**Background**
We sell radio-controlled foam aircraft and their spares online. Our jets need a replacement servo for the control surfaces: a micro analog servo with metal gears. It travels by post in a bag, and the customer fits it. Most returns today are stripped gears and torn leads.

**Goals**
- Stall torque 0.29 N m and working torque 0.10 N m, at 6 V.
- No-load speed 545 degrees/s at 6 V, or 60 degrees in 0.11 s.
- Pulses of 0.9 to 2.1 ms, every 20 ms, swing the output at least 50 degrees each way. Overtravel must not harm the servo.
- Free play at the arm no more than 1 degree.
- 23 g class: no more than 26 g with lead, arm and screws.
- A customer can reach the gears with a screwdriver, without soldering.
- A tug on the lead must not reach its soldered joints.

**Constraints**
- 30,000 a year, at a factory cost of no more than 6 US dollars.
- The aircraft's pocket is 14.5 mm wide, 31 mm long and 20 mm deep below the mounting face, with a slot for the lead at the output end.
- Two 2 mm screws, 35.3 mm apart, hold the servo. Its ears may span 45 mm.
- Nothing stands more than 23 mm above the mounting face, arm included.
- The output axis lies 8 mm (±0.5) from the midpoint between the screws, toward the lead.
- The output takes our 25-tooth micro arms: 4.9 mm over the serrations, M2.5 centre screw. Pushrods hook in between about 8 and 20 mm from the axis.
- Supply is 4.8 to 6 V from the receiver, through a three-way plug at 2.54 mm pitch for 0.64 mm square pins.
- Use is outdoors in dry weather, with vibration and hard landings.

# The design

**What the brief comes to**

The worst steady case is a stall with the pushrod in the innermost hole and the arm swung 60 degrees from square to it. I put that hole at 8.3 mm, so the arm is pulled with 0.29 / (0.0083 × cos 60°) = 70 N. The speed of 545 degrees/s is 91 rpm.

**Design decisions**

1. **A flat-sided brushed motor sets the width.** An N20 motor gives 17,000 rpm and 2.4 mN m at stall, from 6 V and 1 A. It is 10 mm across its flats. With 0.1 mm of play and 1.4 mm of wall on each side, the case is 13 mm wide. A coreless motor would also do, but the cost aim rules it out.

2. **Four gear stages share two axes.** The ratio must be 17,000 / 91 = 187.
   - Three stages would need 5.7 : 1 each, so a 7-tooth pinion with a 40-tooth wheel. At module 0.3, the shop's finest hob, that wheel has a 12 mm pitch circle. Even a 14.5 mm case with 1.3 mm walls leaves only 11.9 mm.
   - Four stages give 31/7 × 30/8 × 30/8 × 21/7 = 186.8. At 0.9 efficiency a mesh, the output gets 2.4 × 186.8 × 0.9⁴ = 294 mN m.
   - An axle for each stage, all in line, would put the motor 22.8 mm from the output and outside the pocket. Instead, the first and third gears turn on one pin, and the second idles on the output shaft. Every centre distance is 5.7 mm, so the motor stands 11.4 mm from the output. That leaves 1.3 mm between the motor and an 8.2 mm potentiometer under the output.

3. **Each gear gets the cheapest metal that holds.**
   - The last mesh carries 0.29 / 0.00428 = 68 N. It gets module 0.4 and 25 degrees, for thick roots.
   - The first, second and output wheels are free-cutting brass. On the output wheel's flanks it doesn't hold yet (see the end).
   - The third wheel's root sees an estimated 430 MPa at stall. Brass yields near 310 MPa, so this wheel is 42CrMo4.
   - The first and third pinions and the third wheel come from bar already at 30 HRC, so their reamed bores keep their size. Only the second pinion is hardened afterwards, since it drives the steel wheel.
   - The first three wheels are each pressed on their pinion's turned-down teeth. They bite 0.025 mm into a round bore, and need no clocking.

4. **The output gear and spline are one brass piece.** Between teeth and spline, the stall torque then crosses no pressed joint. A slim hardened shaft, pressed into its underside, guides the gear, carries the second gear and turns the potentiometer. A 5 × 8 × 2 mm ball bearing sits close under the arm, and a bronze bush 11 mm lower. At stall the teeth push with 68 / cos 27° = 76 N, 4.45 mm below the ball bearing, and the arm pulls with 70 N, 8.2 mm above it. Where both add up, the bush carries (76 × 4.45 + 70 × 8.2) / 11.05 = 83 N, or 83 / (1.6 × 2.0) = 26 MPa. Bronze takes that, so a second ball bearing isn't worth its price. Where both forces point the same way, the ball bearing carries (76 × 6.6 + 70 × 19.25) / 11.05 = 167 N. Catalogues rate this size at only about 100 N static, so a larger bearing must go in (see the end).

5. **The potentiometer reads the output itself.** Gear play therefore stays out of the reading. The shaft's flat is 0.025 mm tight in the rotor, so the wiper follows without play. The rotor floats in its housing and carries no bearing load.

6. **Hard stops stand 90 degrees each side of neutral.** Commands end at 60 degrees, and the potentiometer covers 220 in all. A gap in the toothing would be a cheaper stop, but would put the blow on brass teeth. A square-headed steel pin in the output gear meets the ends of a half ring in the top cover instead. Stall presses 0.29 / 0.0045 = 64 N on 1.15 mm², or 56 MPa.

7. **The case is three mouldings in PA6-GF30.** The middle part holds the ears, the motor and the gear deck, open from both sides. Two shells would need a separate gear plate. An aluminium case would double an estimated 5 g and bring the servo to about 28 g, besides its machining cost. Four 1.4 × 24 mm screws run from the bottom cover through the middle and 5.6 mm into the top cover. The bearing and gear pin are slide fits there, so the cover lifts off and leaves the gears in place.

8. **The board lies flat under the motor.** The motor's tags are soldered straight into it. The amplifier uses catalogue parts on four layers. A TPE grommet, pinched 0.3 mm between two case parts, grips the lead.

**Making 30,000 a year**

- Case parts, arm and grommet: injection moulded. Case walls have 0.5 degrees of draft. One core forms the top cover's bearing seat and pin socket, to keep them in line.
- Deck seats for pin and bush: cored small, then reamed in one jig.
- Wheels and pinions: turned, reamed and hobbed.
- Output gear: turned, tapped, broached, cross-drilled and hobbed.
- Output shaft: turned, hardened and ground. Bush: turned and reamed.
- Gear pin and stop pin: headed from wire and ground; the gear pin is also hardened.
- Label and the film between motor and board: die cut.
- Board: etched, then its parts are placed and soldered.
- Bought: motor, potentiometer, bearing, lead wire, plug and screws.

**Assembly and service**

1. Press the pinion on the motor, stick the film on its rear, and glue it in from below.
2. Press in the gear pin and bush, and set the shaft through the bush.
3. Press the first three wheels on their pinions, and ream the first and third gears through again. Stack the three compound gears with grease. Press the output gear, with its stop pin and bearing, on the shaft; an anvil in the potentiometer's bay backs it.
4. Lower the top cover. Press in the wired potentiometer from below, with the output gear's nose backed.
5. Solder the potentiometer's wires to the board beside the case. Their 22 mm length lets them fold in afterwards. Fit the board, with the lead already on it, and solder the motor's tags.
6. Lay in the grommet, close the bottom cover and drive the screws.
7. Test centre, direction and travel. Add the label and arm, and pack the loose screws.

For service, the arm comes off first, and four screws then free the top cover. The gears lift off together with the shaft. The second gear stays captive between the shaft's step and the output gear, so these are replaced together.

**Check against the brief**

- Stall torque: 0.294 N m on paper, to be tested; a slightly lower mesh efficiency, or voltage lost in the amplifier, would use up the margin, so the new winding that the speed needs must be stronger too. Working torque is about a third of stall: the motor reaches it, but the output wheel doesn't yet last at it.
- Speed: 17,000 / 186.8 = 91 rpm, or 546 degrees/s, without losses. Gear drag and voltage lost in the amplifier take it below 545, a miss until the motor gets a faster winding; then to be tested.
- Travel: designed for 60 degrees each way; the amplifier, and a hard run into the stops, are to be tested. The stops lie 30 degrees beyond. Harmless overtravel: not yet met where a surface binds, as the last section says.
- Free play: estimated at 0.86 degrees; to be tested.
- Mass: 23 g budgeted; to be weighed.
- Pocket: met, at 13.0 of 14.5 mm wide, 27.9 of 31 mm long over the grommet and 17.8 of 20 mm deep, with the lead at the output end.
- Ears: met, with a 40.6 mm span (limit 45) and holes 35.3 mm apart.
- Height above the mounting face: 20.1 of 23 mm, met.
- Output axis: 7.9 mm from the midpoint (8 ± 0.5), met.
- Arm, pushrod and plug interfaces: met, with 25 teeth over 4.9 mm, an M2.5 thread, holes 8.3 to 19.7 mm out, and 2.54 mm pitch for 0.64 mm pins.
- Supply from 4.8 to 6 V: to be tested with the amplifier.
- Gear access: met, by the arm's screw and four case screws, with nothing unsoldered.
- Lead tug, vibration and hard landings: to be tested.
- Cost: not costed; quotes must show 6 US dollars or less before tools are ordered. The brushed motor, single ball bearing, brass wheels, pre-hardened bar and moulded case serve it.

**Trade-offs I accept**

- At stall, the output shaft sees up to about 1,520 MPa in bending, and so must be hard. The stop pin sees about 340 MPa.
- The case has no seals.
- The comparators' pin order must be checked against their data sheets before boards are ordered.

**Risks I don't accept**

The output wheel's brass flanks exceed their lasting contact limit locally, even at working torque. Before release, the output gear must get a harder metal, and its contact sum be redone.

The ball bearing is overloaded at stall where the tooth and arm forces point the same way. Before release, a larger one must go in, and the top cover and output gear be fitted to it.

Nothing cuts the current in a jam: the motor takes 6 W until the command changes or ends, which can burn a hand, set the foam alight or, when a surface binds at overtravel, ruin the motor. Before release, the board must get a cut-out that switches the motor off when stall current lasts, and tries again after a pause, or at once when the command turns back, so that the pilot keeps the surface. Still to be worked out are its circuit and the room for it on the board, the current at which it trips, and the delay and pause, which depend on how fast a stalled motor heats up in the closed case. The board in the model still lacks this cut-out.

design.py (build123d, millimetres) builds the pieces and their assembly, and ends with product, the parts list, where each made piece names the folder of its shop programs. Its other words: bodies: what moves as one, the first standing still; joins: how the copies of a body hold; joints: a tree, each at 0 in the pose drawn; stops: copies that meet at the end of a range; couples: gears, screws, belts and cables; cables: drawn only; order: each copy with the way it comes from, and how far; show: about six seconds of the product at work; beside: lies by the product; yearly: how many are made in a year; spec: the ratings, loads, sizes and flows of such a product; drives: what moves each axis; tools: tool points with their payload. Part 1 of 2:

FILE: design.py
"""Analog metal-gear micro servo, 23 g class: N20 motor, four spur stages, potentiometer, three-part case."""
import math
from typing import NamedTuple

from build123d import *


# Case. Width and length hold at the upper seam; the walls lean in from there.
WIDTH, LENGTH, HEIGHT = 13.0, 27.0, 29.6
LOW_SEAM, HIGH_SEAM = 7.8, 19.6
CORNER_R, DRAFT, SEAM_CHAMFER = 0.7, 0.5, 0.1
COVER_WALL, GEAR_WALL, FLOOR, ROOF = 0.8, 1.3, 0.8, 1.5
REBATE_H, ROOF_RIB_T, ROOF_RIBS_Y = 0.7, 0.9, (-8.0, -3.5)
TAB_SPAN, TAB_T, TAB_CORNER = 40.6, 1.8, 1.0
TAB_PITCH, TAB_HOLE, TAB_SLIT = 35.3, 3.8, 1.1
EDGE_CHAMFER, NOTCH_DEPTH, NOTCH_R, NOTCH_CHAMFER = 0.4, 0.7, 0.6, 0.2
END_NOTCH_PITCH, END_NOTCH = 6.0, (3.2, 2.2, 1.3)  # mouth, back, inset
SIDE_NOTCHES = {-5.9: (7.0, 3.8, 1.1), 4.7: (6.6, 0.4, 3.2), 10.2: (2.8, 1.8, 1.1)}  # y: mouth, back, inset
BOSS_D, BOSS_H, BOSS_BORE = 8.8, 0.4, 5.3
LABEL_Y, LABEL_W, LABEL_L, LABEL_R, LABEL_T = -5.5, 8.6, 10.0, 0.6, 0.1
LABEL_MARGIN, LABEL_RECESS = 0.2, 0.15
RELIEF, RELIEF_H, RELIEF_R = 2.8, 1.2, 1.3

# Case screws: thread-forming 1.4 x 24, from below
SCREW_PITCH = (10.0, 24.0)
SCREW_PLACES = [(x * SCREW_PITCH[0] / 2, y * SCREW_PITCH[1] / 2) for x in (-1, 1) for y in (-1, 1)]
SCREW_D, SCREW_L, SCREW_HEAD = 1.4, 24.0, (2.7, 1.15)
COLUMN_R, SCREW_HOLE, PILOT_D, PILOT_DEPTH = 1.55, 1.6, 1.1, 8.0

# Inside of the middle case
BAY_W, BAY_L = 10.2, 24.2
DECK_UNDER, DECK_TOP = 17.4, 18.5
LIP_H, LIP_T, LIP_PLAY = 0.6, 0.65, 0.05
CRADLE_T, RIB_T, MOTOR_PLAY, NOSE_PLAY = 1.0, 1.0, 0.1, 0.05
LEAD_IN, ROOT_R = 0.15, 0.3

# Inside of the bottom cover
CORNER_BLOCK, LEDGE, TAIL_POST, LEDGE_PLAY = 3.7, (3.0, 0.9), (4.8, 3.2), 0.1
POT_POST_D, POT_POST_AT = 1.3, (3.2, 10.2)

MODULE, PRESSURE_ANGLE, BACKLASH = 0.3, 20, 0.008  # off each tooth
MOTOR_BACKLASH = 0.05  # off the first wheel's teeth, since the motor sits in a cored hole
OUTPUT_TOOTH = {"module": 0.4, "pressure_angle": 25}  # thick at the root, for the brass output wheel


class Gear(NamedTuple):
    teeth: int
    shift: float
    tip_d: float
    z: float  # underside of the teeth
    face: float
    bore: float = 0.0
    collar_d: float = 0.0  # a pinion's teeth, turned down, bite into its wheel's round bore like a knurl
    collar_l: float = 0.0
    module: float = MODULE
    pressure_angle: float = PRESSURE_ANGLE
    backlash: float = BACKLASH

    @property
    def is_wheel(self):
        return self.teeth > 17

    @property
    def top(self):
        return self.z + self.face


PIN_D, SHAFT_D, RUNNING_PLAY, SLIDE_PLAY, END_PLAY, THRUST_PLAY = 1.2, 1.4, 0.015, 0.01, 0.03, 0.05
HARDENED_PLAY, COVER_PLAY = 0.04, 0.005  # in the second pinion, which is hardened after reaming, and in the top cover's seats
WHEEL_GAP, OUTPUT_GAP, COLLAR_BITE, WHEEL_LEAD_IN = 0.3, 0.2, 0.05, 0.05  # gaps: between wheels that overlap
MOTOR_PINION = Gear(7, 0.5, 2.9, 18.2, 1.7, 0.985)  # it ends 0.8 under the third wheel
FIRST_WHEEL = Gear(31, -0.5, 9.6, DECK_TOP + WHEEL_GAP, 0.6, 2.2, backlash=MOTOR_BACKLASH)
SECOND_WHEEL = Gear(30, -0.5, 9.3, FIRST_WHEEL.top + WHEEL_GAP, 0.7, 2.2)
THIRD_WHEEL = Gear(30, -0.66, 9.2, SECOND_WHEEL.top + WHEEL_GAP, 1.2, 2.5)
OUTPUT_WHEEL = Gear(21, -0.04, 9.15, THIRD_WHEEL.top + OUTPUT_GAP, 3.3, **OUTPUT_TOOTH)
EDGE_BREAK, UNIT_PLAY = 0.1, 0.04

# Gear pin: its foot is pressed into the deck down to its collar, and its tip slides into the top cover
PIN_FOOT, PIN_COLLAR_D, PIN_TOP, PIN_GRIP = (1.5, 1.05), 2.8, 28.7, 0.015  # foot: diameter, length
PIN_BOSS_Z, PIN_BOSS_R, PIN_BOSS_FRONT = OUTPUT_WHEEL.top, 1.5, 0.4


def pinion_on(wheel, teeth, shift, tip_d, top, bore, **tooth):
    """The pinion of a compound gear reaches from its wheel up to what lies over it."""
    return Gear(teeth, shift, tip_d, wheel.top, round(top - wheel.top, 2), round(bore, 3), wheel.bore + COLLAR_BITE, wheel.face, **tooth)


FIRST_PINION = pinion_on(FIRST_WHEEL, 8, 0.5, 3.2, THIRD_WHEEL.z - END_PLAY, PIN_D + RUNNING_PLAY)
SECOND_PINION = pinion_on(SECOND_WHEEL, 8, 0.66, 3.28, OUTPUT_WHEEL.z - END_PLAY, SHAFT_D + HARDENED_PLAY)
THIRD_PINION = pinion_on(THIRD_WHEEL, 7, 0.3, 3.75, PIN_BOSS_Z - THRUST_PLAY, PIN_D + RUNNING_PLAY, **OUTPUT_TOOTH)
CENTRES = MODULE * (SECOND_PINION.teeth + THIRD_WHEEL.teeth) / 2
OUTPUT_Y = 7.9
PIN_Y = OUTPUT_Y - CENTRES
MOTOR_Y = PIN_Y - CENTRES
TRAVEL, COMMANDED = 90, 60  # to each side of neutral: to the hard stops, and by pulses of 0.9 to 2.1 ms

# Output gear, its MR85 bearing and stop pin
BEARING_BORE, BEARING_D, BEARING_W, BEARING_Z = 5.0, 8.0, 2.0, 27.2
RING_D, SEAT_WALL, SEAT_MOUTH_D, RING_CLEAR_D, RING_CLEAR = 6.1, 0.9, 8.2, 6.9, 0.1
HUB_D, SHOULDER_D, SHOULDER_H = 7.2, 5.8, 0.15
STOP_D, STOP_L, STOP_HEAD, STOP_REACH, STOP_GRIP, STOP_HOLE_L = 1.2, 2.2, 1.3, 4.95, 0.02, 2.5  # the head is square
STOP_Z, LUG_Z = OUTPUT_WHEEL.top + 0.1 + STOP_HEAD / 2, OUTPUT_WHEEL.top + 0.15
PILOT_NOSE, TURNED_CHAMFER = (3.5, 0.7), 0.2
JOURNAL_D, JOURNAL_LEAD_IN = BEARING_BORE + 0.005, 0.4
HORN_THREAD, HORN_PITCH, TAP_DEPTH, TAP_DRILL_DEPTH = 2.5, 0.45, 5.6, 6.4  # ISO M2.5

# Micro servo spline 25T: 25 V serrations on 4.9 mm, over a relief groove
SPLINE_D, SPLINE_ROOT_D, SPLINE_TEETH, SPLINE_LAND, SPLINE_L, SPLINE_TOP = 4.9, 4.4, 25, 0.06, 3.0, 33.8
SPLINE_POINT_D, SPLINE_RELIEF = 4.97, (4.3, 0.8)  # where the flanks would meet; the groove's diameter and width

# Output shaft and its bronze bush; a flat is given by its distance from the axis
SHAFT_Z, SHAFT_TOP, SHAFT_LOWER_D, SHAFT_FLANGE_D, SHAFT_FLANGE_T = 13.3, 25.4, 1.6, 2.4, 0.3
GEAR_FLAT, POT_FLAT, ROUND_SEAT, SHAFT_HOLE_L, SHAFT_NOSE = 0.41, 0.6, 1.7, 3.4, 0.3
GEAR_GRIP, ROTOR_GRIP = 0.01, 0.03  # the shaft's flatted ends are tight in their holes, so that the wiper follows without play
CHIP_ROOM_D, CHIP_ROOM_L = 1.1, 4.0  # the broach's pilot hole, which touches the flat
BUSH_D, BUSH_L, BUSH_FLANGE, BUSH_GRIP, BUSH_BOSS_D = 3.0, 2.1, (4.0, 0.3), 0.02, 5.8
BUSH_Z = DECK_TOP - SHAFT_FLANGE_T - BUSH_L

# Horn: at neutral a serration lies square to the case, and the horn sits on the nearest one to its angle
HORN_ANGLE, NEUTRAL = -41.5, -90  # from +x: the horn, and the stop pin at neutral
OFF_NEUTRAL = round(math.remainder(HORN_ANGLE, 360 / SPLINE_TEETH), 1)
HORN_HUB_D, HORN_DISC_D, HORN_TIP_D = 7.4, 10.8, 5.2
ARM_TOP, ARM_T, ARM_EDGE_R = 37.3, 1.8, 0.3
RIM_D, RIM_H, COUNTERBORE_D, HORN_HOLE, HORN_FLOOR = 7.2, 0.6, 5.9, 3.7, 0.8
GUSSETS, GUSSET_T, GUSSET_L = 8, 0.6, 0.9
LINK_FIRST, LINK_PITCH, LINK_HOLES = 8.3, 3.8, (1.6, 1.6, 2.0, 1.6)
SPLINE_GRIP, SOCKET_LEAD_IN, HORN_TAPER = 0.02, 0.35, 0.05

# N20 motor and potentiometer
MOTOR_D, MOTOR_FLATS, MOTOR_L, MOTOR_SHAFT_D, MOTOR_EDGE_R = 12.0, 10.0, 15.0, 1.0, 0.5
MOTOR_NOSE, MOTOR_TAIL = (4.0, 0.7), (5.0, 1.0)  # diameter, length
TAG_PITCH, TAG = 8.8, (0.8, 0.3, 1.2)
MOTOR_Z = DECK_UNDER - MOTOR_L
POT_SIZE, POT_H, POT_CORNER, POT_TOP, POT_PLAY, POT_GRIP, POT_RIB_PITCH = 8.2, 3.2, 1.5, 16.0, 0.05, 0.1, 3.6
ROTOR_D, ROTOR_H, ROTOR_FLOAT, ROTOR_SINK = 4.0, 2.9, 0.16, 0.1
POT_PINS, POT_PIN = [(3.2, y) for y in (-1.3, 0.0, 1.3)], (0.3, 0.6, 1.8)

# Board, pad and grommet
BOARD_W, BOARD_L, BOARD_T, BOARD_NOTCH, BOARD_R = 10.6, 24.6, 0.6, 3.0, 0.8
TAIL_HOLE, TAG_HOLE, LEAD_HOLE, WIRE_HOLE = 5.2, 1.0, 0.8, 0.5
LEAD_PADS = [(x, 8.4) for x in (1.7, 0.0, -1.7)]  # signal, plus, ground
POT_PADS = [(4.3, y) for y in (4.4, 5.6, 6.8)]  # low end, wiper, high end
PAD_W, PAD_L, PAD_T, PAD_R, PAD_TAG_HOLE = 9.6, 12.0, 0.05, 1.0, 1.6
BOARD_Z = MOTOR_Z - PAD_T - BOARD_T
CORE_D, POT_WIRE_D, SLACK_R, SLACK_X = 1.2, 0.6, 2.0, -2.2  # the slack loop's radius and centre
GROMMET_NECK, GROMMET_FLANGE, FLANGE_T = (5.2, 2.8), (6.6, 3.8), 0.9  # width, height
GROMMET_SQUEEZE, LEAD_SLOT = 0.3, (3 * CORE_D, 1.0)  # the case pinches the grommet, and the grommet the lead
LEAD_Z = LOW_SEAM - GROMMET_NECK[1] / 2

# JR servo plug: three ways at 2.54 mm for 0.64 mm square pins
PLUG_PITCH, PLUG_L, PLUG_NOSE, PLUG_GRIP, PLUG_GRIP_L = 2.54, 14.0, (7.9, 2.5), (8.5, 2.8), 5.0
PLUG_CHAMFER, PLUG_LEAD_IN, PLUG_MOUTH, PLUG_ENTRY, PLUG_FRONT = 0.35, 0.2, 1.6, 0.9, 0.8
PLUG_CAVITY, CONTACT, CONTACT_L, HEADER_PIN, LATCH_WINDOW = 1.7, 1.4, 10.0, 0.64, (1.5, 2.0)
PLUG_AT, PLUG_TURN = (-22.4, -62.0), -7

# Loose screws: where each lies, and its heading
MOUNT_D, MOUNT_L, MOUNT_FLANGE, MOUNT_HEAD = 2.0, 7.0, (4.7, 0.4), (3.0, 0.9)
MOUNT_PITCH, MOUNT_CORE_D, MOUNT_GROOVE = 0.8, 1.45, (0.68, 0.35)  # groove: width at the crest and at the core
MOUNT_SCREWS = [((18.2, 1.4), -7), ((26.3, 0.3), -5)]
HORN_SCREW_L, HORN_SCREW_HEAD, HORN_SCREW_AT = 5.0, (5.0, 2.1), ((34.8, 1.7), 0)
CASE_POINT, MOUNT_POINT, HORN_SCREW_POINT = (0.3, 1.1), (0.8, 1.0), (1.9, 0.3)  # diameter, length

# The lead's middle core from the grommet to the plug: x, y, z, and the ribbon's lean from upright
LEAD_PATH = [
    (0, 16, LEAD_Z, 90), (-2, 20.5, 6, 70), (-7, 22.5, 4.5, 45), (-13, 20, 3.2, 35), (-18.5, 13.5, 2.3, 35),
    (-22.4, 5.7, 2, 35), (-26.8, -8.8, 1.9, 35), (-29.2, -15.7, 2, 35), (-30.7, -23.4, 2.6, 35),
    (-30.4, -29.8, 3.6, 25), (-28.8, -34.4, 4.6, 10), (-26.1, -37.7, 5.6, -5), (-22.5, -39, 6.3, -15),
    (-18, -38.3, 6.8, -20), (-12.9, -36.4, 7, -20), (-9.5, -34, 7, -20), (-6.9, -29.8, 6.5, -20),
    (-5.8, -24.2, 5.5, -10), (-6.8, -19.9, 4.5, 0), (-10.1, -17.7, 3.6, 10), (-14.2, -18.5, 3, 20),
    (-18, -21.9, 2.5, 30), (-20.1, -25.8, 2.1, 40), (-21.1, -30.8, 1.8, 55), (-21.2, -37.4, 1.5, 80),
]

UP = (Align.CENTER, Align.CENTER, Align.MIN)
DOWN = (Align.CENTER, Align.CENTER, Align.MAX)


def level(z):
    return Plane.XY.offset(z)


def lean(z):
    """How far the case's wall stands in at height z."""
    return abs(z - HIGH_SEAM) * math.tan(math.radians(DRAFT))


def edges_at(builder, z):
    return builder.edges().filter_by(Plane.XY).filter_by_position(Axis.Z, z - 0.01, z + 0.01)


def corners():
    return GridLocations(*SCREW_PITCH, 2, 2)


def case_outline(z, inset=0.0):
    inset += lean(z)
    with BuildSketch(level(z)) as outline:
        RectangleRounded(WIDTH - 2 * inset, LENGTH - 2 * inset, CORNER_R - lean(z))
    return outline.sketch


def room(z, width, length, y=0.0):
    """A chamber's outline, less the four screw columns."""
    with BuildSketch(level(z)) as outline:
        with Locations((0, y)):
            Rectangle(width, length)
        with corners():
            Circle(COLUMN_R, mode=Mode.SUBTRACT)
    return outline.sketch


def lips(z, width, length, thickness):
    """Locating lips that fit between the screw columns, along both sides and the motor end."""
    side, end = (pitch - 2 * (COLUMN_R + LIP_PLAY) for pitch in reversed(SCREW_PITCH))
    with BuildSketch(level(z)) as outline:
        with GridLocations(width - thickness, 0, 2, 1):
            Rectangle(thickness, side)
        with Locations((0, (thickness - length) / 2)):
            Rectangle(end, thickness)
    return outline.sketch


def notch(mouth, back, inset):
    """A trapezoid that opens to -y from the line y = 0, with round inner corners."""
    with BuildSketch() as outline:
        Polygon((-mouth / 2, -1), (mouth / 2, -1), (mouth / 2, 0), (back / 2, inset), (-back / 2, inset), (-mouth / 2, 0), align=None)
        fillet(outline.vertices().group_by(Axis.Y)[-1], min(NOTCH_R, back))
    return outline.sketch


def notch_rims(cover):
    """The edges of the top face that turn in from its outline."""
    side, end = (size / 2 - lean(HEIGHT) - EDGE_CHAMFER - NOTCH_CHAMFER for size in (WIDTH, LENGTH))
    return [edge for edge in edges_at(cover, HEIGHT) if abs((edge @ 0.5).X) < side and abs((edge @ 0.5).Y) < end]


def countersink(at, d, depth=LEAD_IN, way=1):
    """A 45 degree lead-in at the mouth of a hole; way: 1 if the mouth looks up."""
    with Locations(Location(at, (0, 0, 0) if way > 0 else (180, 0, 0))):
        Cone(d / 2, d / 2 + depth, depth, align=DOWN, mode=Mode.SUBTRACT)


def drill_point(at, d, way):
    """The 140 degree cone at the end of a drilled hole; way: 1 if it points up."""
    with Locations(Location(at, (0, 0, 0) if way > 0 else (180, 0, 0))):
        Cone(d / 2, 0, d / 2 / math.tan(math.radians(70)), align=UP, mode=Mode.SUBTRACT)


def teeth(gear):
    """Involute teeth with one tooth on +x."""
    angle, pitch_r = math.radians(gear.pressure_angle), gear.module * gear.teeth / 2
    base_r, tip_r, root_r = pitch_r * math.cos(angle), gear.tip_d / 2, pitch_r - gear.module * (1.25 - gear.shift)
    thickness = gear.module * (math.pi / 2 + 2 * gear.shift * math.tan(angle)) - gear.backlash
    foot_r, step = max(base_r, root_r), 2 * math.pi / gear.teeth

    def half(r):
        roll = math.acos(min(1, base_r / r))
        return thickness / (2 * pitch_r) + math.tan(angle) - angle - math.tan(roll) + roll

    def at(r, turn):
        return (r * math.cos(turn), r * math.sin(turn))

    edges = []
    for middle in (k * step for k in range(gear.teeth)):
        for side in (-1, 1):
            edges.append(Edge.make_three_point_arc(*(at(r, middle + side * half(r)) for r in (foot_r, (foot_r + tip_r) / 2, tip_r))))
            if foot_r > root_r:
                edges.append(Edge.make_line(*(at(r, middle + side * half(foot_r)) for r in (root_r, foot_r))))
        edges.append(Edge.make_three_point_arc(*(at(tip_r, middle + side * half(tip_r)) for side in (-1, 0, 1))))
        edges.append(Edge.make_three_point_arc(*(at(root_r, middle + turn) for turn in (half(foot_r), step / 2, step - half(foot_r)))))
    return Face(Wire(edges))


def d_section(z, d, flat):
    """A round with one flat on +x."""
    with BuildSketch(level(z)) as outline:
        Circle(d / 2)
        with Locations((flat, 0)):
            Rectangle(d, d, align=(Align.MIN, Align.CENTER), mode=Mode.SUBTRACT)
    return outline.sketch


def shaft_hole():
    return d_section(0, SHAFT_D - GEAR_GRIP, GEAR_FLAT)


def serration(phase=0.0, grip=0.0):
    """The spline's flanks, with a tooth at the angle phase; grip: by how much a socket is smaller on its radius."""
    pitch, land = 360 / SPLINE_TEETH, math.degrees(SPLINE_LAND / SPLINE_D)
    tooth = [(SPLINE_ROOT_D, land - pitch / 2), (SPLINE_POINT_D, 0), (SPLINE_ROOT_D, pitch / 2 - land)]
    with BuildSketch() as outline:
        Polygon([Vector(d / 2 - grip, 0).rotate(Axis.Z, phase + k * pitch + turn) for k in range(SPLINE_TEETH) for d, turn in tooth], align=None)
    return outline.sketch


def make_top_cover():
    ceiling = HEIGHT - ROOF
    with BuildPart() as cover:
        extrude(case_outline(HIGH_SEAM), HEIGHT - HIGH_SEAM, taper=DRAFT)
        chamfer(cover.edges().group_by(Axis.Z)[-1], EDGE_CHAMFER)
        chamfer(cover.edges().group_by(Axis.Z)[0], SEAM_CHAMFER)
        # Rebate for the lips, and the gear chamber, whose wall stays thin at the output end
        extrude(room(HIGH_SEAM, WIDTH - 2 * COVER_WALL, LENGTH - 2 * COVER_WALL), REBATE_H, mode=Mode.SUBTRACT)
        chamber = room(HIGH_SEAM + REBATE_H, WIDTH - 2 * GEAR_WALL, LENGTH - GEAR_WALL - COVER_WALL, (GEAR_WALL - COVER_WALL) / 2)
        extrude(chamber, ceiling - HIGH_SEAM - REBATE_H, taper=DRAFT, mode=Mode.SUBTRACT)
        fillet(edges_at(cover, ceiling), ROOT_R)
        # Notches in the top edge, label recess and output boss
        with BuildSketch(level(HEIGHT)):
            with Locations([(way * END_NOTCH_PITCH / 2, -LENGTH / 2) for way in (-1, 1)]):
                add(notch(*END_NOTCH))
            for y, sizes in SIDE_NOTCHES.items():
                with Locations([Location((way * WIDTH / 2, y), way * 90) for way in (-1, 1)]):
                    add(notch(*sizes))
        extrude(amount=-NOTCH_DEPTH, mode=Mode.SUBTRACT)
        chamfer(notch_rims(cover), NOTCH_CHAMFER)
        with BuildSketch(level(HEIGHT)):
            with Locations((0, LABEL_Y)):
                RectangleRounded(LABEL_W + 2 * LABEL_MARGIN, LABEL_L + 2 * LABEL_MARGIN, LABEL_R + LABEL_MARGIN)
        extrude(amount=-LABEL_RECESS, mode=Mode.SUBTRACT)
        with Locations((0, OUTPUT_Y, HEIGHT)):
            Cylinder(BOSS_D / 2, BOSS_H, align=UP)
        chamfer(cover.edges().group_by(Axis.Z)[-1], SEAM_CHAMFER)
        # Bearing seat; at the output end it reaches further down, and the ends of that half ring are the stops
        with BuildSketch(level(BEARING_Z)):
            with Locations((0, OUTPUT_Y)):
                Circle(BEARING_D / 2 + SEAT_WALL)
        extrude(amount=ceiling - BEARING_Z)
        with BuildSketch(level(LUG_Z)):
            with Locations((0, OUTPUT_Y + STOP_HEAD / 2)):
                Rectangle(WIDTH - COVER_WALL, (LENGTH - COVER_WALL - STOP_HEAD) / 2 - OUTPUT_Y, align=(Align.CENTER, Align.MIN))
        extrude(amount=ceiling - LUG_Z)
        # Gear pin boss, cut back where the stop pin swings past, and its ribs
        with BuildSketch(level(PIN_BOSS_Z)):
            with Locations((0, PIN_Y)):
                Circle(PIN_BOSS_R)
                Rectangle(ROOF_RIB_T, (LENGTH - COVER_WALL) / 2 + PIN_Y, align=(Align.CENTER, Align.MAX))
            with Locations([(0, y) for y in ROOF_RIBS_Y]):
                Rectangle(WIDTH - COVER_WALL, ROOF_RIB_T)
        extrude(amount=ceiling - PIN_BOSS_Z)
        with Locations((0, PIN_Y + PIN_BOSS_FRONT, BEARING_Z)):
            Box(2 * PIN_BOSS_R, PIN_BOSS_R, BEARING_Z - PIN_BOSS_Z, align=(Align.CENTER, Align.MIN, Align.MAX), mode=Mode.SUBTRACT)
        # Bearing and pin are slide fits, so that the cover lifts off and leaves the gears on the deck
        seat_r = (BEARING_D + COVER_PLAY) / 2
        with Locations((0, OUTPUT_Y, BEARING_Z)):
            Cone(SEAT_MOUTH_D / 2, seat_r, BEARING_Z - LUG_Z, align=DOWN, mode=Mode.SUBTRACT)
            Cylinder(seat_r, BEARING_W + THRUST_PLAY, align=UP, mode=Mode.SUBTRACT)
            Cylinder(RING_CLEAR_D / 2, BEARING_W + THRUST_PLAY + RING_CLEAR, align=UP, mode=Mode.SUBTRACT)
            Cylinder(BOSS_BORE / 2, HEIGHT, align=UP, mode=Mode.SUBTRACT)
        with Locations((0, PIN_Y, PIN_BOSS_Z)):
            Cylinder((PIN_D + COVER_PLAY) / 2, PIN_TOP + 2 * THRUST_PLAY - PIN_BOSS_Z, align=UP, mode=Mode.SUBTRACT)
        countersink((0, PIN_Y, PIN_BOSS_Z), PIN_D + COVER_PLAY, way=-1)
        with Locations(level(HIGH_SEAM)), corners():
            Cylinder(PILOT_D / 2, PILOT_DEPTH, align=UP, mode=Mode.SUBTRACT)
        for x, y in SCREW_PLACES:
            countersink((x, y, HIGH_SEAM), PILOT_D, way=-1)
    return cover.part


# Seats of the gear pin and the bush: y, lower end, mouth, diameter
DECK_SEATS = [(PIN_Y, DECK_UNDER, DECK_TOP, PIN_FOOT[0] - PIN_GRIP),
              (OUTPUT_Y, POT_TOP, BUSH_Z + BUSH_L - BUSH_FLANGE[1], BUSH_D - BUSH_GRIP)]


def make_middle_case():
    top_room = [size - 2 * (COVER_WALL + LIP_PLAY) for size in (WIDTH, LENGTH)]
    low_room = [size - 2 * lean(LOW_SEAM) for size in top_room]
    flare = lean(LOW_SEAM) - lean(DECK_UNDER)
    bay, cradle_r = [size + 2 * flare for size in (BAY_W, BAY_L)], MOTOR_D / 2 + MOTOR_PLAY + flare
    pocket, pot_z = POT_SIZE + 2 * POT_PLAY, POT_TOP - POT_H
    with BuildPart() as case:
        with BuildSketch(level(HIGH_SEAM)):
            Rectangle(WIDTH, TAB_SPAN)
            chamfer(vertices(), TAB_CORNER)
        extrude(amount=-TAB_T, taper=DRAFT)
        extrude(case_outline(HIGH_SEAM), LOW_SEAM - HIGH_SEAM, taper=DRAFT)
        with BuildSketch(level(HIGH_SEAM)):
            with Locations((0, TAB_PITCH / 2)):
                Circle(TAB_HOLE / 2)
                Rectangle(TAB_SLIT, TAB_HOLE, align=(Align.CENTER, Align.MIN))
            mirror(about=Plane.XZ)
        extrude(amount=-TAB_T, mode=Mode.SUBTRACT)
        # Motor cradle between an end bay and the potentiometer's bay
        with BuildSketch(level(LOW_SEAM)):
            add(room(0, *bay))
            with Locations((0, MOTOR_Y)):
                Circle(cradle_r + CRADLE_T, mode=Mode.SUBTRACT)
                Rectangle(WIDTH, OUTPUT_Y - pocket / 2 - flare - MOTOR_Y, align=(Align.CENTER, Align.MIN), mode=Mode.SUBTRACT)
                Circle(cradle_r)
            Rectangle(*bay, mode=Mode.INTERSECT)
        extrude(amount=DECK_UNDER - LOW_SEAM, taper=DRAFT, mode=Mode.SUBTRACT)
        fillet(edges_at(case, DECK_UNDER), ROOT_R)
        # Boss of the bush, and four ribs that grip the potentiometer and give it a seat
        with Locations((0, OUTPUT_Y, DECK_UNDER)):
            Cylinder(BUSH_BOSS_D / 2, DECK_UNDER - POT_TOP, align=DOWN)
            with GridLocations(0, POT_RIB_PITCH, 1, 2):
                Box(WIDTH - COVER_WALL, RIB_T, DECK_UNDER - POT_TOP, align=DOWN)
            with GridLocations(POT_SIZE - POT_GRIP + GEAR_WALL, POT_RIB_PITCH, 2, 2):
                Box(GEAR_WALL, RIB_T, DECK_UNDER - pot_z, align=DOWN)
        chamfer(edges_at(case, pot_z).filter_by(Axis.Y).filter_by(lambda edge: abs(edge.center().X) < POT_SIZE / 2), ROOT_R)
        # Gear deck and locating lips
        deck_w, deck_l = (size - 2 * LIP_T for size in top_room)
        extrude(room(HIGH_SEAM, deck_w, deck_l + LIP_T + LIP_PLAY, (LIP_T + LIP_PLAY) / 2), DECK_TOP - HIGH_SEAM, mode=Mode.SUBTRACT)
        extrude(lips(HIGH_SEAM, *top_room, LIP_T), LIP_H)
        chamfer(case.edges().group_by(Axis.Z)[-1], LEAD_IN)
        extrude(lips(LOW_SEAM, *low_room, (low_room[0] - bay[0]) / 2), -LIP_H)
        chamfer(case.edges().group_by(Axis.Z)[0], SEAM_CHAMFER)
        for y, low, high, d in [(MOTOR_Y, DECK_UNDER, DECK_TOP, MOTOR_NOSE[0] + NOSE_PLAY), *DECK_SEATS]:
            with Locations((0, y, low)):
                Cylinder(d / 2, high - low, align=UP, mode=Mode.SUBTRACT)
        with Locations((0, OUTPUT_Y, DECK_TOP)):
            Cylinder(BUSH_FLANGE[0] / 2 + EDGE_BREAK, SHAFT_FLANGE_T + BUSH_FLANGE[1], align=DOWN, mode=Mode.SUBTRACT)
        countersink((0, MOTOR_Y, DECK_UNDER), MOTOR_NOSE[0] + NOSE_PLAY, way=-1)
        for y, _, high, d in DECK_SEATS:
            countersink((0, y, high), d, EDGE_BREAK)
        with Locations(level(LOW_SEAM)), corners():
            Cylinder(SCREW_HOLE / 2, HIGH_SEAM - LOW_SEAM, align=UP, mode=Mode.SUBTRACT)
    return case.part


def make_bottom_cover():
    inner = [size - 2 * (COVER_WALL + lean(LOW_SEAM)) for size in (WIDTH, LENGTH)]
    base = [size - 2 * lean(0) for size in (WIDTH, LENGTH)]
    with BuildPart() as cover:
        extrude(case_outline(LOW_SEAM), -LOW_SEAM, taper=DRAFT)
        chamfer(cover.edges().group_by(Axis.Z)[-1], SEAM_CHAMFER)
        chamfer(cover.edges().group_by(Axis.Z)[0], SEAM_CHAMFER)
        extrude(room(LOW_SEAM, *inner), FLOOR - LOW_SEAM, taper=DRAFT, mode=Mode.SUBTRACT)
        fillet(edges_at(cover, FLOOR), ROOT_R)
        # Blocks over the corner reliefs
        with BuildSketch(level(FLOOR)):
            with GridLocations(*base, 2, 2):
                RectangleRounded(2 * CORNER_BLOCK, 2 * CORNER_BLOCK, RELIEF_R + COVER_WALL)
            Rectangle(*inner, mode=Mode.INTERSECT)
        extrude(amount=RELIEF_H)
        # Two ledges and a ring stand just clear of the board and the motor's tail, and catch them in a knock
        with Locations(level(FLOOR)), GridLocations(0, inner[1] - LEDGE[1], 1, 2):
            Box(*LEDGE, BOARD_Z - LEDGE_PLAY - FLOOR, align=UP)
        with BuildSketch(level(FLOOR)):
            with Locations((0, MOTOR_Y)):
                Circle(TAIL_POST[0] / 2)
                Circle(TAIL_POST[1] / 2, mode=Mode.SUBTRACT)
        extrude(amount=MOTOR_Z - MOTOR_TAIL[1] - LEDGE_PLAY - FLOOR)
        # Two posts, webbed to the screw columns, keep the potentiometer in its seat
        post_h = POT_TOP - POT_H - LEDGE_PLAY - FLOOR
        for way in (-1, 1):
            post, column = (way * POT_POST_AT[0], POT_POST_AT[1]), (way * SCREW_PITCH[0] / 2, SCREW_PITCH[1] / 2)
            with Locations((*post, FLOOR)):
                Cone(POT_POST_D / 2, POT_POST_D / 2 - post_h * math.tan(math.radians(DRAFT)), post_h, align=UP)
            with BuildSketch(level(FLOOR)):
                SlotArc(Edge.make_line(post, column), RIB_T)
            extrude(amount=LOW_SEAM - LEDGE_PLAY - FLOOR, taper=DRAFT)
        # Corner reliefs for the screw heads
        with BuildSketch():
            with GridLocations(*base, 2, 2):
                RectangleRounded(2 * RELIEF, 2 * RELIEF, RELIEF_R)
        extrude(amount=RELIEF_H, mode=Mode.SUBTRACT)
        with corners():
            Cylinder(SCREW_HOLE / 2, LOW_SEAM, align=UP, mode=Mode.SUBTRACT)
        # Notch for the grommet
        with Locations((0, LENGTH / 2, LOW_SEAM)):
            Box(GROMMET_NECK[0], 4 * COVER_WALL, GROMMET_NECK[1], align=DOWN, mode=Mode.SUBTRACT)
    return cover.part


def make_horn():
    """Its origin is the end of the spline, its arm lies along +x."""
    top = ARM_TOP - SPLINE_TOP
    reach = LINK_FIRST + LINK_PITCH * (len(LINK_HOLES) - 1)
    slant = math.acos((HORN_DISC_D - HORN_TIP_D) / 2 / reach)
    flank = [(x + d / 2 * math.cos(slant), d / 2 * math.sin(slant)) for x, d in ((0, HORN_DISC_D), (reach, HORN_TIP_D))]
    with BuildPart() as horn:
        with BuildSketch(level(top)):
            with BuildLine():
                (ax, ay), (bx, by) = flank
                Line((ax, -ay), (bx, -by))
                ThreePointArc((bx, -by), (reach + HORN_TIP_D / 2, 0), (bx, by))
                Line((bx, by), (ax, ay))
                ThreePointArc((ax, ay), (-HORN_DISC_D / 2, 0), (ax, -ay))
            make_face()
        extrude(amount=ARM_T, dir=(0, 0, -1))
        fillet(horn.edges().group_by(Axis.Z)[-1], ARM_EDGE_R)
        with Locations((0, 0, top - ARM_T)):
            Cone(HORN_HUB_D / 2 - HORN_TAPER, HORN_HUB_D / 2, top - ARM_T + SPLINE_L, align=DOWN)
        with Locations((0, 0, top)):
            Cylinder(RIM_D / 2, RIM_H, align=UP)
        with BuildSketch(Plane.XZ, mode=Mode.PRIVATE) as gusset:
            Polygon((COUNTERBORE_D / 2, top), (RIM_D / 2 + GUSSET_L, top), (RIM_D / 2, top + RIM_H), (COUNTERBORE_D / 2, top + RIM_H), align=None)
        with PolarLocations(0, GUSSETS):
            add(extrude(gusset.sketch, GUSSET_T / 2, both=True, mode=Mode.PRIVATE))
        with Locations((0, 0, HORN_FLOOR)):
            Cone(COUNTERBORE_D / 2 - HORN_TAPER, COUNTERBORE_D / 2, top + RIM_H - HORN_FLOOR, align=UP, mode=Mode.SUBTRACT)
        Cylinder(HORN_HOLE / 2, HORN_FLOOR, align=UP, mode=Mode.SUBTRACT)
        with BuildSketch():
            add(serration(grip=SPLINE_GRIP))
            Circle(SPLINE_D / 2 - SPLINE_GRIP, mode=Mode.INTERSECT)
        extrude(amount=SPLINE_L, dir=(0, 0, -1), mode=Mode.SUBTRACT)
        countersink((0, 0, -SPLINE_L), SPLINE_ROOT_D - EDGE_BREAK, SOCKET_LEAD_IN, way=-1)
        for k, d in enumerate(LINK_HOLES):
            with Locations((LINK_FIRST + k * LINK_PITCH, 0, top)):
                Cylinder(d / 2, ARM_T, align=DOWN, mode=Mode.SUBTRACT)
    return horn.part


def output_steps():
    """The output gear's turned steps from its nose down: diameter, and height over the gear's underside."""
    steps = [(PILOT_NOSE[0], SPLINE_TOP + PILOT_NOSE[1]), (SPLINE_D, SPLINE_TOP), (JOURNAL_D, BEARING_Z + BEARING_W + SHOULDER_H),
             (SHOULDER_D, BEARING_Z), (HUB_D, BEARING_Z - SHOULDER_H), (OUTPUT_WHEEL.tip_d, OUTPUT_WHEEL.top)]
    return [(d, z - OUTPUT_WHEEL.z) for d, z in steps]


def make_output_gear():
    """Its origin is the middle of its underside, the stop pin's hole lies along +x."""
    (nose_d, top), (_, spline_top), *lower = output_steps()
    tap_drill = HORN_THREAD - HORN_PITCH
    with BuildPart() as gear:
        Cylinder(SPLINE_D / 2, spline_top, align=UP)
        chamfer(gear.edges().group_by(Axis.Z)[-1], TURNED_CHAMFER)
        Cylinder(nose_d / 2, top, align=UP)
        for d, height in lower[:-1]:
            Cylinder(d / 2, height, align=UP)
        with Locations((0, 0, lower[0][1])):
            Cone(JOURNAL_D / 2, SPLINE_D / 2, JOURNAL_LEAD_IN, align=UP)
        extrude(teeth(OUTPUT_WHEEL), OUTPUT_WHEEL.face, dir=(0, 0, 1))
        # Relief groove and serrations
        with BuildSketch(level(spline_top - SPLINE_L)):
            Circle(HUB_D / 2)
            Circle(SPLINE_RELIEF[0] / 2, mode=Mode.SUBTRACT)
        extrude(amount=-SPLINE_RELIEF[1], mode=Mode.SUBTRACT)
        with BuildSketch(level(spline_top - SPLINE_L)):
            Circle(HUB_D / 2)
            add(serration(-NEUTRAL), mode=Mode.SUBTRACT)
        extrude(amount=SPLINE_L, mode=Mode.SUBTRACT)
        # Thread for the horn screw
        with Locations((0, 0, top)):
            Cylinder(HORN_THREAD / 2, TAP_DEPTH, align=DOWN, mode=Mode.SUBTRACT)
            Cylinder(tap_drill / 2, TAP_DRILL_DEPTH, align=DOWN, mode=Mode.SUBTRACT)
        drill_point((0, 0, top - TAP_DRILL_DEPTH), tap_drill, way=-1)
        countersink((0, 0, top), HORN_THREAD, EDGE_BREAK)
        # The round seat guides the gear into mesh; then it is pressed on the shaft's flatted end, down to the step
        extrude(shaft_hole(), SHAFT_HOLE_L, mode=Mode.SUBTRACT)
        Cylinder((SHAFT_D + SLIDE_PLAY) / 2, ROUND_SEAT, align=UP, mode=Mode.SUBTRACT)
        with Locations((GEAR_FLAT - CHIP_ROOM_D / 2, 0)):
            Cylinder(CHIP_ROOM_D / 2, CHIP_ROOM_L, align=UP, mode=Mode.SUBTRACT)
        drill_point((GEAR_FLAT - CHIP_ROOM_D / 2, 0, CHIP_ROOM_L), CHIP_ROOM_D, way=1)
        countersink((0, 0, 0), SHAFT_D, EDGE_BREAK, way=-1)
        # Cross hole for the stop pin
        with Locations(Plane.YZ.offset(HUB_D / 2 - STOP_HOLE_L)), Locations((0, STOP_Z - OUTPUT_WHEEL.z)):
            Cylinder((STOP_D - STOP_GRIP) / 2, STOP_HOLE_L, align=UP, mode=Mode.SUBTRACT)
            drill_point((0, 0, 0), STOP_D - STOP_GRIP, way=-1)
    return gear.part


SHAFT_FLANGE = (DECK_TOP - SHAFT_FLANGE_T - SHAFT_Z, DECK_TOP - SHAFT_Z)
SHAFT_SHOULDER = SECOND_WHEEL.z - END_PLAY - SHAFT_Z
# Distance from the axis, lower end, upper end
SHAFT_FLATS = ((POT_FLAT + ROTOR_GRIP, 0, POT_TOP - SHAFT_Z),
               (GEAR_FLAT + GEAR_GRIP, OUTPUT_WHEEL.z + ROUND_SEAT - SHAFT_Z, SHAFT_TOP - SHAFT_Z))


def make_output_shaft():
    """Its flange takes thrust on the bush, its shoulder carries the second gear, and it stays round where it bends most."""
    with BuildPart() as shaft:
        Cylinder(SHAFT_D / 2, SHAFT_TOP - SHAFT_Z, align=UP)
        Cylinder(SHAFT_LOWER_D / 2, SHAFT_SHOULDER, align=UP)
        for end, lead_in in ((0, LEAD_IN), (-1, SHAFT_NOSE)):
            chamfer(shaft.edges().group_by(Axis.Z)[end], lead_in)
        with Locations((0, 0, SHAFT_FLANGE[0])):
            Cylinder(SHAFT_FLANGE_D / 2, SHAFT_FLANGE_T, align=UP)
        for flat, low, high in SHAFT_FLATS:
            with Locations((flat, 0, low)):
                Box(SHAFT_D, 2 * SHAFT_D, high - low, align=(Align.MIN, Align.CENTER, Align.MIN), mode=Mode.SUBTRACT)
    return shaft.part


def make_shaft_bush():
    with BuildPart() as bush:
        Cylinder(BUSH_D / 2, BUSH_L, align=UP)
        chamfer(bush.edges().group_by(Axis.Z)[0], LEAD_IN)
        with Locations((0, 0, BUSH_L)):
            Cylinder(BUSH_FLANGE[0] / 2, BUSH_FLANGE[1], align=DOWN)
        Hole((SHAFT_LOWER_D + SLIDE_PLAY) / 2)
        countersink((0, 0, BUSH_L), SHAFT_LOWER_D + SLIDE_PLAY, EDGE_BREAK)
    return bush.part


def spur_pinion(gear):
    """Teeth from z = 0 up; under them they run on through the collar as its knurl."""
    with BuildPart() as pinion:
        Cylinder(gear.tip_d, gear.face, align=UP)
        if gear.collar_l:
            Cylinder(gear.collar_d / 2, gear.collar_l, align=DOWN)
            chamfer(pinion.edges().group_by(Axis.Z)[0], EDGE_BREAK)
        extrude(teeth(gear), gear.face + gear.collar_l, both=True, mode=Mode.INTERSECT)
        Hole(gear.bore / 2)
    return pinion.part


def spur_wheel(gear):
    with BuildPart() as wheel:
        extrude(teeth(gear), gear.face, dir=(0, 0, 1))
        Hole(gear.bore / 2)
        countersink((0, 0, gear.face), gear.bore, WHEEL_LEAD_IN)
    return wheel.part


def make_motor_pinion():
    return spur_pinion(MOTOR_PINION)


def make_first_wheel():
    return spur_wheel(FIRST_WHEEL)


def make_first_pinion():
    return spur_pinion(FIRST_PINION)


def make_second_wheel():
    return spur_wheel(SECOND_WHEEL)


def make_second_pinion():
    return spur_pinion(SECOND_PINION)


def make_third_wheel():
    return spur_wheel(THIRD_WHEEL)


def make_third_pinion():
    return spur_pinion(THIRD_PINION)


PIN_COLLAR_T = FIRST_WHEEL.z - END_PLAY - DECK_TOP


def make_gear_pin():
    """Its origin is the underside of its collar, which stands it square on the deck and carries the first gear."""
    with BuildPart() as pin:
        Cylinder(PIN_D / 2, PIN_TOP - DECK_TOP, align=UP)
        chamfer(pin.edges().group_by(Axis.Z)[-1], LEAD_IN)
        Cylinder(PIN_COLLAR_D / 2, PIN_COLLAR_T, align=UP)
        Cylinder(PIN_FOOT[0] / 2, PIN_FOOT[1], align=DOWN)
        chamfer(pin.edges().group_by(Axis.Z)[0], EDGE_BREAK)
    return pin.part


def make_stop_pin():
    """Its origin is the underside of its square head, whose flanks meet the stops."""
    with BuildPart() as pin:
        Box(STOP_HEAD, STOP_HEAD, STOP_REACH - HUB_D / 2, align=UP)
        Cylinder(STOP_D / 2, STOP_L, align=DOWN)
        chamfer(pin.edges().group_by(Axis.Z)[0], EDGE_BREAK)
    return pin.part


def bearing_ring(bore, outside):
    # Balls and cage are left out
    with BuildPart() as ring:
        Cylinder(outside / 2, BEARING_W, align=UP)
        Hole(bore / 2)
        chamfer(ring.edges().filter_by(GeomType.CIRCLE), EDGE_BREAK)
    return ring.part


def make_bearing_inner_ring():
    return bearing_ring(BEARING_BORE, RING_D)


def make_bearing_outer_ring():
    return bearing_ring(RING_D + UNIT_PLAY, BEARING_D)


def make_motor():
    """Its origin is the middle of its rear face."""
    with BuildPart() as motor:
        with BuildSketch():
            Circle(MOTOR_D / 2)
            Rectangle(MOTOR_FLATS, MOTOR_D, mode=Mode.INTERSECT)
        extrude(amount=MOTOR_L)
        fillet(motor.edges().group_by(Axis.Z)[-1], MOTOR_EDGE_R)
        with Locations((0, 0, MOTOR_L)):
            Cylinder(MOTOR_NOSE[0] / 2, MOTOR_NOSE[1], align=UP)
        Cylinder(MOTOR_TAIL[0] / 2, MOTOR_TAIL[1], align=DOWN)
        with GridLocations(0, TAG_PITCH, 1, 2):
            Box(*TAG, align=DOWN)
        Cylinder((MOTOR_SHAFT_D + UNIT_PLAY) / 2, MOTOR_L + MOTOR_NOSE[1], align=UP, mode=Mode.SUBTRACT)
    return motor.part


def make_motor_shaft():
    with BuildPart() as shaft:
        Cylinder(MOTOR_SHAFT_D / 2, MOTOR_PINION.top - MOTOR_Z, align=UP)
        chamfer(shaft.edges().filter_by(GeomType.CIRCLE), EDGE_BREAK)
    return shaft.part


def make_potentiometer():
    """Its origin is the middle of its top face."""
    with BuildPart() as pot:
        with BuildSketch():
            Rectangle(POT_SIZE, POT_SIZE)
            chamfer(vertices(), POT_CORNER)
        extrude(amount=-POT_H)
        Cylinder((ROTOR_D + ROTOR_FLOAT) / 2, ROTOR_H, align=DOWN, mode=Mode.SUBTRACT)
        with Locations([(x, y, -POT_H) for x, y in POT_PINS]):
            Box(*POT_PIN, align=DOWN)
    return pot.part


def make_potentiometer_rotor():
    """It floats in its housing and follows the shaft, so that it takes no bearing load."""
    with BuildPart() as rotor:
        with Locations((0, 0, -ROTOR_SINK)):
            Cylinder(ROTOR_D / 2, ROTOR_H - ROTOR_SINK, align=DOWN)
        extrude(d_section(0, SHAFT_LOWER_D + SLIDE_PLAY, POT_FLAT), -POT_H, mode=Mode.SUBTRACT)
        countersink((0, 0, -ROTOR_SINK), 2 * POT_FLAT, ROOT_R)
    return rotor.part


TAG_PADS = [(0, MOTOR_Y + way * TAG_PITCH / 2) for way in (1, -1)]


def board_outline():
    with BuildSketch() as outline:
        Rectangle(BOARD_W, BOARD_L)
        with GridLocations(BOARD_W, BOARD_L, 2, 2):
            RectangleRounded(2 * BOARD_NOTCH, 2 * BOARD_NOTCH, BOARD_R, mode=Mode.SUBTRACT)
        with Locations((0, MOTOR_Y)):
            Circle(TAIL_HOLE / 2, mode=Mode.SUBTRACT)
    return outline.sketch


def make_board():
    with BuildPart() as board:
        extrude(board_outline(), BOARD_T)
        for places, d in ((TAG_PADS, TAG_HOLE), (LEAD_PADS, LEAD_HOLE), (POT_PADS, WIRE_HOLE)):
            with Locations(places):
                Hole(d / 2)
    return board.part


def make_insulating_pad():
    with BuildPart() as pad:
        with BuildSketch():
            RectangleRounded(PAD_W, PAD_L, PAD_R)
            Circle(TAIL_HOLE / 2, mode=Mode.SUBTRACT)
            with GridLocations(0, TAG_PITCH, 1, 2):
                Circle(PAD_TAG_HOLE / 2, mode=Mode.SUBTRACT)
        extrude(amount=PAD_T)
    return pad.part


def make_label():
    with BuildPart() as label:
        with BuildSketch():
            RectangleRounded(LABEL_W, LABEL_L, LABEL_R)
        extrude(amount=LABEL_T)
    return label.part


def make_grommet():
    """Its origin lies on the lead's axis, in the middle of the wall."""
    neck_l, neck_h = COVER_WALL + 2 * LIP_PLAY, GROMMET_NECK[1] + GROMMET_SQUEEZE
    with BuildPart() as grommet:
        with Locations((0, 0, neck_h / 2)):
            Box(GROMMET_NECK[0], neck_l, neck_h, align=DOWN)
            with GridLocations(0, neck_l + FLANGE_T, 1, 2):
                Box(GROMMET_FLANGE[0], FLANGE_T, GROMMET_FLANGE[1], align=DOWN)
        with BuildSketch(Plane.XZ):
            SlotOverall(*LEAD_SLOT)
        extrude(amount=neck_l + FLANGE_T, both=True, mode=Mode.SUBTRACT)
    return grommet.part


def make_plug():
    """Its origin is the middle of its front face; the wires leave along +y."""
    ways, along = [k * PLUG_PITCH for k in (-1, 0, 1)], (Align.CENTER, Align.MIN, Align.CENTER)
    with BuildPart() as plug:
        for (width, height), start, length in ((PLUG_NOSE, 0, PLUG_L), (PLUG_GRIP, PLUG_L - PLUG_GRIP_L, PLUG_GRIP_L)):
            with BuildSketch(Plane.XZ.offset(-start)):
                Rectangle(width, height)
                chamfer(vertices().group_by(Axis.Y)[-1], PLUG_CHAMFER)
            extrude(amount=-length)
        chamfer(plug.edges().group_by(Axis.Y)[0], PLUG_LEAD_IN)
        with BuildSketch(Plane.XZ):
            with Locations([(x, 0) for x in ways]):
                Rectangle(PLUG_MOUTH, PLUG_MOUTH)
        extrude(amount=(PLUG_ENTRY - PLUG_MOUTH) / 2, taper=45, mode=Mode.SUBTRACT)
        with Locations([(x, 0, 0) for x in ways]):
            Box(PLUG_ENTRY, PLUG_L, PLUG_ENTRY, align=along, mode=Mode.SUBTRACT)
        with Locations([(x, PLUG_FRONT, 0) for x in ways]):
            Box(PLUG_CAVITY, PLUG_L, PLUG_CAVITY, align=along, mode=Mode.SUBTRACT)
        with Locations([(x, PLUG_L / 2, 0) for x in ways]):
            Box(*LATCH_WINDOW, PLUG_GRIP[1], align=DOWN, mode=Mode.SUBTRACT)
    return plug.part


def make_plug_contact():
    along = (Align.CENTER, Align.MIN, Align.CENTER)
    with BuildPart() as contact:
        Box(PLUG_CAVITY - UNIT_PLAY, CONTACT_L / 2, PLUG_CAVITY - UNIT_PLAY, align=along)
        with BuildSketch(Plane.XZ):
            Circle(CONTACT / 2)
        extrude(amount=-CONTACT_L)
        Box(HEADER_PIN, CONTACT_L / 2, HEADER_PIN, align=along, mode=Mode.SUBTRACT)
    return contact.part


def cross_screw(d, length, head, point, flange=None):
    """A pan head with a cross recess; point: the tip's diameter and length."""
    with BuildPart() as screw:
        base = flange[1] if flange else 0
        Cylinder(head[0] / 2, base + head[1], align=UP)
        fillet(screw.edges().group_by(Axis.Z)[-1], 0.55 * head[1])
        if flange:
            Cylinder(flange[0] / 2, base, align=UP)
            fillet(screw.edges().filter_by(GeomType.CIRCLE).filter_by(lambda e: e.radius > 0.49 * flange[0]).sort_by(Axis.Z)[-1], base / 2)
        Cylinder(d / 2, length - point[1], align=DOWN)
        with Locations((0, 0, point[1] - length)):
            Cone(point[0] / 2, d / 2, point[1], align=DOWN)
        top, span, depth = base + head[1], 0.72 * head[0], 0.7 * (base + head[1])
        with BuildSketch(Plane.XZ, mode=Mode.PRIVATE) as wing:
            Polygon((-span / 6, top - depth), (span / 6, top - depth), (span / 2, top), (span / 2, top + 1), (-span / 2, top + 1), (-span / 2, top), align=None)
        with PolarLocations(0, 2, 20, 180):
            add(extrude(wing.sketch, span / 8, both=True, mode=Mode.PRIVATE), mode=Mode.SUBTRACT)
        with Locations((0, 0, top)):
            Cone(span / 8, span / 3, depth, align=DOWN, mode=Mode.SUBTRACT)
    return screw.part

def make_case_screw():
    return cross_screw(SCREW_D, SCREW_L, SCREW_HEAD, CASE_POINT)


def make_mounting_screw():
    (wide, narrow), crest, core = MOUNT_GROOVE, MOUNT_D / 2 + 0.01, MOUNT_CORE_D / 2
    with BuildPart() as turn:
        with BuildSketch(Plane.XZ):
            Polygon((core, -narrow / 2), (crest, -wide / 2), (crest, wide / 2), (core, narrow / 2), align=None)
        sweep(path=Edge.make_helix(MOUNT_PITCH, MOUNT_PITCH, core), is_frenet=True)
    with BuildPart() as screw:
        add(cross_screw(MOUNT_D, MOUNT_L, MOUNT_HEAD, MOUNT_POINT, MOUNT_FLANGE))
        for k in range(2, math.ceil(MOUNT_L / MOUNT_PITCH) + 1):
            with Locations((0, 0, -k * MOUNT_PITCH)):
                add(turn.part, mode=Mode.SUBTRACT)
    return screw.part


def make_horn_screw():
    return cross_screw(HORN_THREAD, HORN_SCREW_L, HORN_SCREW_HEAD, HORN_SCREW_POINT)


def lying(at, heading, head_d, d, length):
    """A screw at rest on the floor, on the rim of its head and the end of its shank."""
    tilt = math.atan((head_d - d) / 2 / length)
    return Pos(*at, head_d / 2 * math.cos(tilt)) * Rot(0, 0, heading) * Rot(90 - math.degrees(tilt), 0, 0)


def geared(gear, y, toward, turns):
    """A gear on its axis, turned into mesh: at neutral a pinion's tooth or a wheel's gap points along y, the way of toward.
    turns: how often it turns for one turn of the output."""
    return Location((0, y, gear.z), 90 * toward + (180 / gear.teeth if gear.is_wheel else 0) + turns * OFF_NEUTRAL)


THIRD_TURNS = -OUTPUT_WHEEL.teeth / THIRD_PINION.teeth
SECOND_TURNS = -THIRD_TURNS * THIRD_WHEEL.teeth / SECOND_PINION.teeth
FIRST_TURNS = -SECOND_TURNS * SECOND_WHEEL.teeth / FIRST_PINION.teeth
MOTOR_TURNS = -FIRST_TURNS * FIRST_WHEEL.teeth / MOTOR_PINION.teeth
ON_OUTPUT = Location((0, OUTPUT_Y, 0), NEUTRAL + OFF_NEUTRAL)
PLUG = Location((*PLUG_AT, PLUG_GRIP[1] / 2), PLUG_TURN)
GROMMET_Y = LENGTH / 2 - lean(LOW_SEAM) - COVER_WALL / 2

if __name__ == "__main__":
    case_screw, mounting_screw, contact = make_case_screw(), make_mounting_screw(), make_plug_contact()
    assembly = Compound(children=[
        Location() * make_middle_case(),  # Middle case-1
        Location() * make_top_cover(),  # Top cover-1
        Location() * make_bottom_cover(),  # Bottom cover-1
        *[Location((x, y, RELIEF_H), (180, 0, 0)) * case_screw for x, y in SCREW_PLACES],  # Case screw
        Location((0, LABEL_Y, HEIGHT - LABEL_RECESS)) * make_label(),  # Label-1
        Location((0, MOTOR_Y, MOTOR_Z)) * make_motor(),  # Motor-1
        Location((0, MOTOR_Y, MOTOR_Z)) * make_motor_shaft(),  # Motor shaft-1
        geared(MOTOR_PINION, MOTOR_Y, 1, MOTOR_TURNS) * make_motor_pinion(),  # Motor pinion-1
        Location((0, PIN_Y, DECK_TOP)) * make_gear_pin(),  # Gear pin-1
        Location((0, OUTPUT_Y, BUSH_Z)) * make_shaft_bush(),  # Shaft bush-1
        geared(FIRST_WHEEL, PIN_Y, -1, FIRST_TURNS) * make_first_wheel(),  # First wheel-1
        geared(FIRST_PINION, PIN_Y, 1, FIRST_TURNS) * make_first_pinion(),  # First pinion-1
        geared(SECOND_WHEEL, OUTPUT_Y, -1, SECOND_TURNS) * make_second_wheel(),  # Second wheel-1
        geared(SECOND_PINION, OUTPUT_Y, -1, SECOND_TURNS) * make_second_pinion(),  # Second pinion-1
        geared(THIRD_WHEEL, PIN_Y, 1, THIRD_TURNS) * make_third_wheel(),  # Third wheel-1
        geared(THIRD_PINION, PIN_Y, -1, THIRD_TURNS) * make_third_pinion(),  # Third pinion-1
        ON_OUTPUT * Pos(0, 0, OUTPUT_WHEEL.z) * make_output_gear(),  # Output gear-1
        ON_OUTPUT * Pos(0, 0, SHAFT_Z) * make_output_shaft(),  # Output shaft-1
        ON_OUTPUT * Location((HUB_D / 2, 0, STOP_Z), (0, 90, 0)) * make_stop_pin(),  # Stop pin-1
        Location((0, OUTPUT_Y, BEARING_Z)) * make_bearing_inner_ring(),  # Bearing inner ring-1
        Location((0, OUTPUT_Y, BEARING_Z)) * make_bearing_outer_ring(),  # Bearing outer ring-1
        Location((0, OUTPUT_Y, SPLINE_TOP), HORN_ANGLE) * make_horn(),  # Horn-1
        Location((0, OUTPUT_Y, POT_TOP)) * make_potentiometer(),  # Potentiometer-1
        ON_OUTPUT * Pos(0, 0, POT_TOP) * make_potentiometer_rotor(),  # Potentiometer rotor-1
        Location((0, 0, BOARD_Z)) * make_board(),  # Board-1
        Location((0, MOTOR_Y, BOARD_Z + BOARD_T)) * make_insulating_pad(),  # Insulating pad-1
        Location((0, GROMMET_Y, LEAD_Z)) * make_grommet(),  # Grommet-1
        PLUG * make_plug(),  # Plug-1
        *[PLUG * Pos(k * PLUG_PITCH, PLUG_FRONT, 0) * contact for k in (-1, 0, 1)],  # Plug contact
        *[lying(*place, MOUNT_FLANGE[0], MOUNT_D, MOUNT_L - MOUNT_POINT[1]) * mounting_screw for place in MOUNT_SCREWS],  # Mounting screw
        lying(*HORN_SCREW_AT, HORN_SCREW_HEAD[0], HORN_THREAD, HORN_SCREW_L - HORN_SCREW_POINT[1]) * make_horn_screw(),  # Horn screw-1
    ])


def lead_core(k):
    """One core of the lead (0 signal, 1 plus, 2 ground), from its pad through the grommet to its contact."""
    side, (pad_x, pad_y) = 1 - k, LEAD_PADS[k]
    way = [((pad_x, pad_y, BOARD_Z + BOARD_T - 0.2), (0, 0, 1)),
           ((side * CORE_D, pad_y + 3 * CORE_D, LEAD_Z), (0, 1, 0)),
           ((side * CORE_D, GROMMET_Y + COVER_WALL + FLANGE_T, LEAD_Z), (0, 1, 0))]
    middle = [Vector(p[:3]) for p in LEAD_PATH]
    ahead = [*middle[1:], (PLUG * Pos(0, PLUG_L, 0)).position]
    behind = [Vector(0, GROMMET_Y, LEAD_Z), *middle[:-1]]
    for (*_, tilt), here, last, following in list(zip(LEAD_PATH, middle, behind, ahead))[1:]:
        heading = ((following - here).normalized() + (here - last).normalized()).normalized()
        right = heading.cross(Vector(0, 0, 1)).normalized()
        across = right.cross(heading) * math.cos(math.radians(tilt)) + right * math.sin(math.radians(tilt))
        way.append((here + across * side * CORE_D, heading))
    inward = (Rot(0, 0, PLUG_TURN) * Pos(0, -1, 0)).position
    way += [((PLUG * Pos(-side * PLUG_PITCH, y, 0)).position, inward) for y in (PLUG_L, PLUG_FRONT + CONTACT_L)]
    return [["case", list(point), list(heading)] for point, heading in way]


def pot_wire(k):
    """A wire of 22 mm from a pin of the potentiometer to its pad: long enough to be soldered with the board outside the case,
    and then folded into the bay in one loop."""
    (pin_x, pin_y), (pad_x, pad_y) = POT_PINS[k], POT_PADS[k]
    pin_y, tip, down = OUTPUT_Y + pin_y, POT_TOP - POT_H - POT_PIN[2], (0, 0, -1)
    way = [((pin_x, pin_y, tip), down), ((pin_x - SLACK_R, pin_y, tip - SLACK_R), (-1, 0, 0)),
           ((SLACK_X, pad_y, tip - SLACK_R), (-1, 0, 0)), ((SLACK_X - SLACK_R, pad_y, tip - 2 * SLACK_R), down),
           ((SLACK_X, pad_y, tip - 3 * SLACK_R), (1, 0, 0)), ((pad_x - SLACK_R, pad_y, tip - 3 * SLACK_R), (1, 0, 0)),
           ((pad_x, pad_y, BOARD_Z + BOARD_T), down)]
    return [["case", list(point), list(heading)] for point, heading in way]


def made(folder, material, finish):
    return {"folder": folder, "material": material, "finish": finish}


def hinge(name, y, z, **more):
    return {"name": name, "type": "hinge", "on": "case", "moves": name, "at": [0, y, z], "axis": [0, 0, 1], **more}


def mesh(follows, drive, pinion, wheel, between):
    return {"follows": follows, "drive": drive, "ratio": -wheel.teeth / pinion.teeth, "between": between}


def put(copies, way=(0, 0, 1), travel=20):
    return {"put": copies, "from": list(way), "travel": travel}


def compound_gear(stage):
    """The wheel is pressed up to the pinion's shoulder, and a bore that is not hardened is reamed through once more."""
    return [{"group": f"{stage} gear".lower(), "steps": [{"put": [f"{stage} pinion-1"]}, put([f"{stage} wheel-1"], BELOW, 5)]},
            put([f"@{stage} gear".lower()])]


BELOW = (0, 0, -1)
CASE_PLASTIC, GEAR_STEEL, BEARING_STEEL, BRASS = "PA6-GF30", "alloy steel 42CrMo4", "bearing steel 100Cr6", "brass C360"
MOTOR = "N20 brushed DC motor 6 V 1 A stall, 17000 rpm, 2.4 mN m"
POTENTIOMETER = "servo potentiometer 5 kohm linear, 8 mm, 220 deg"
BEARING = "ball bearing MR85, 5 x 8 x 2"
JR_PLUG = "JR servo plug, 3-way 2.54 mm, 6 V DC 3 A, with crimp contacts"
LINK_HOLE = Location((0, OUTPUT_Y, ARM_TOP), HORN_ANGLE) * Pos(LINK_FIRST + 2 * LINK_PITCH, 0, 0)
STOPS = [way * TRAVEL - OFF_NEUTRAL for way in (-1, 1)]
CASE_SCREWS = [f"Case screw-{k}" for k in (1, 2, 3, 4)]
LOOSE_SCREWS = ["Mounting screw-1", "Mounting screw-2", "Horn screw-1"]

product = {
    "name": "Analog metal-gear micro servo",
    "yearly": 30000,
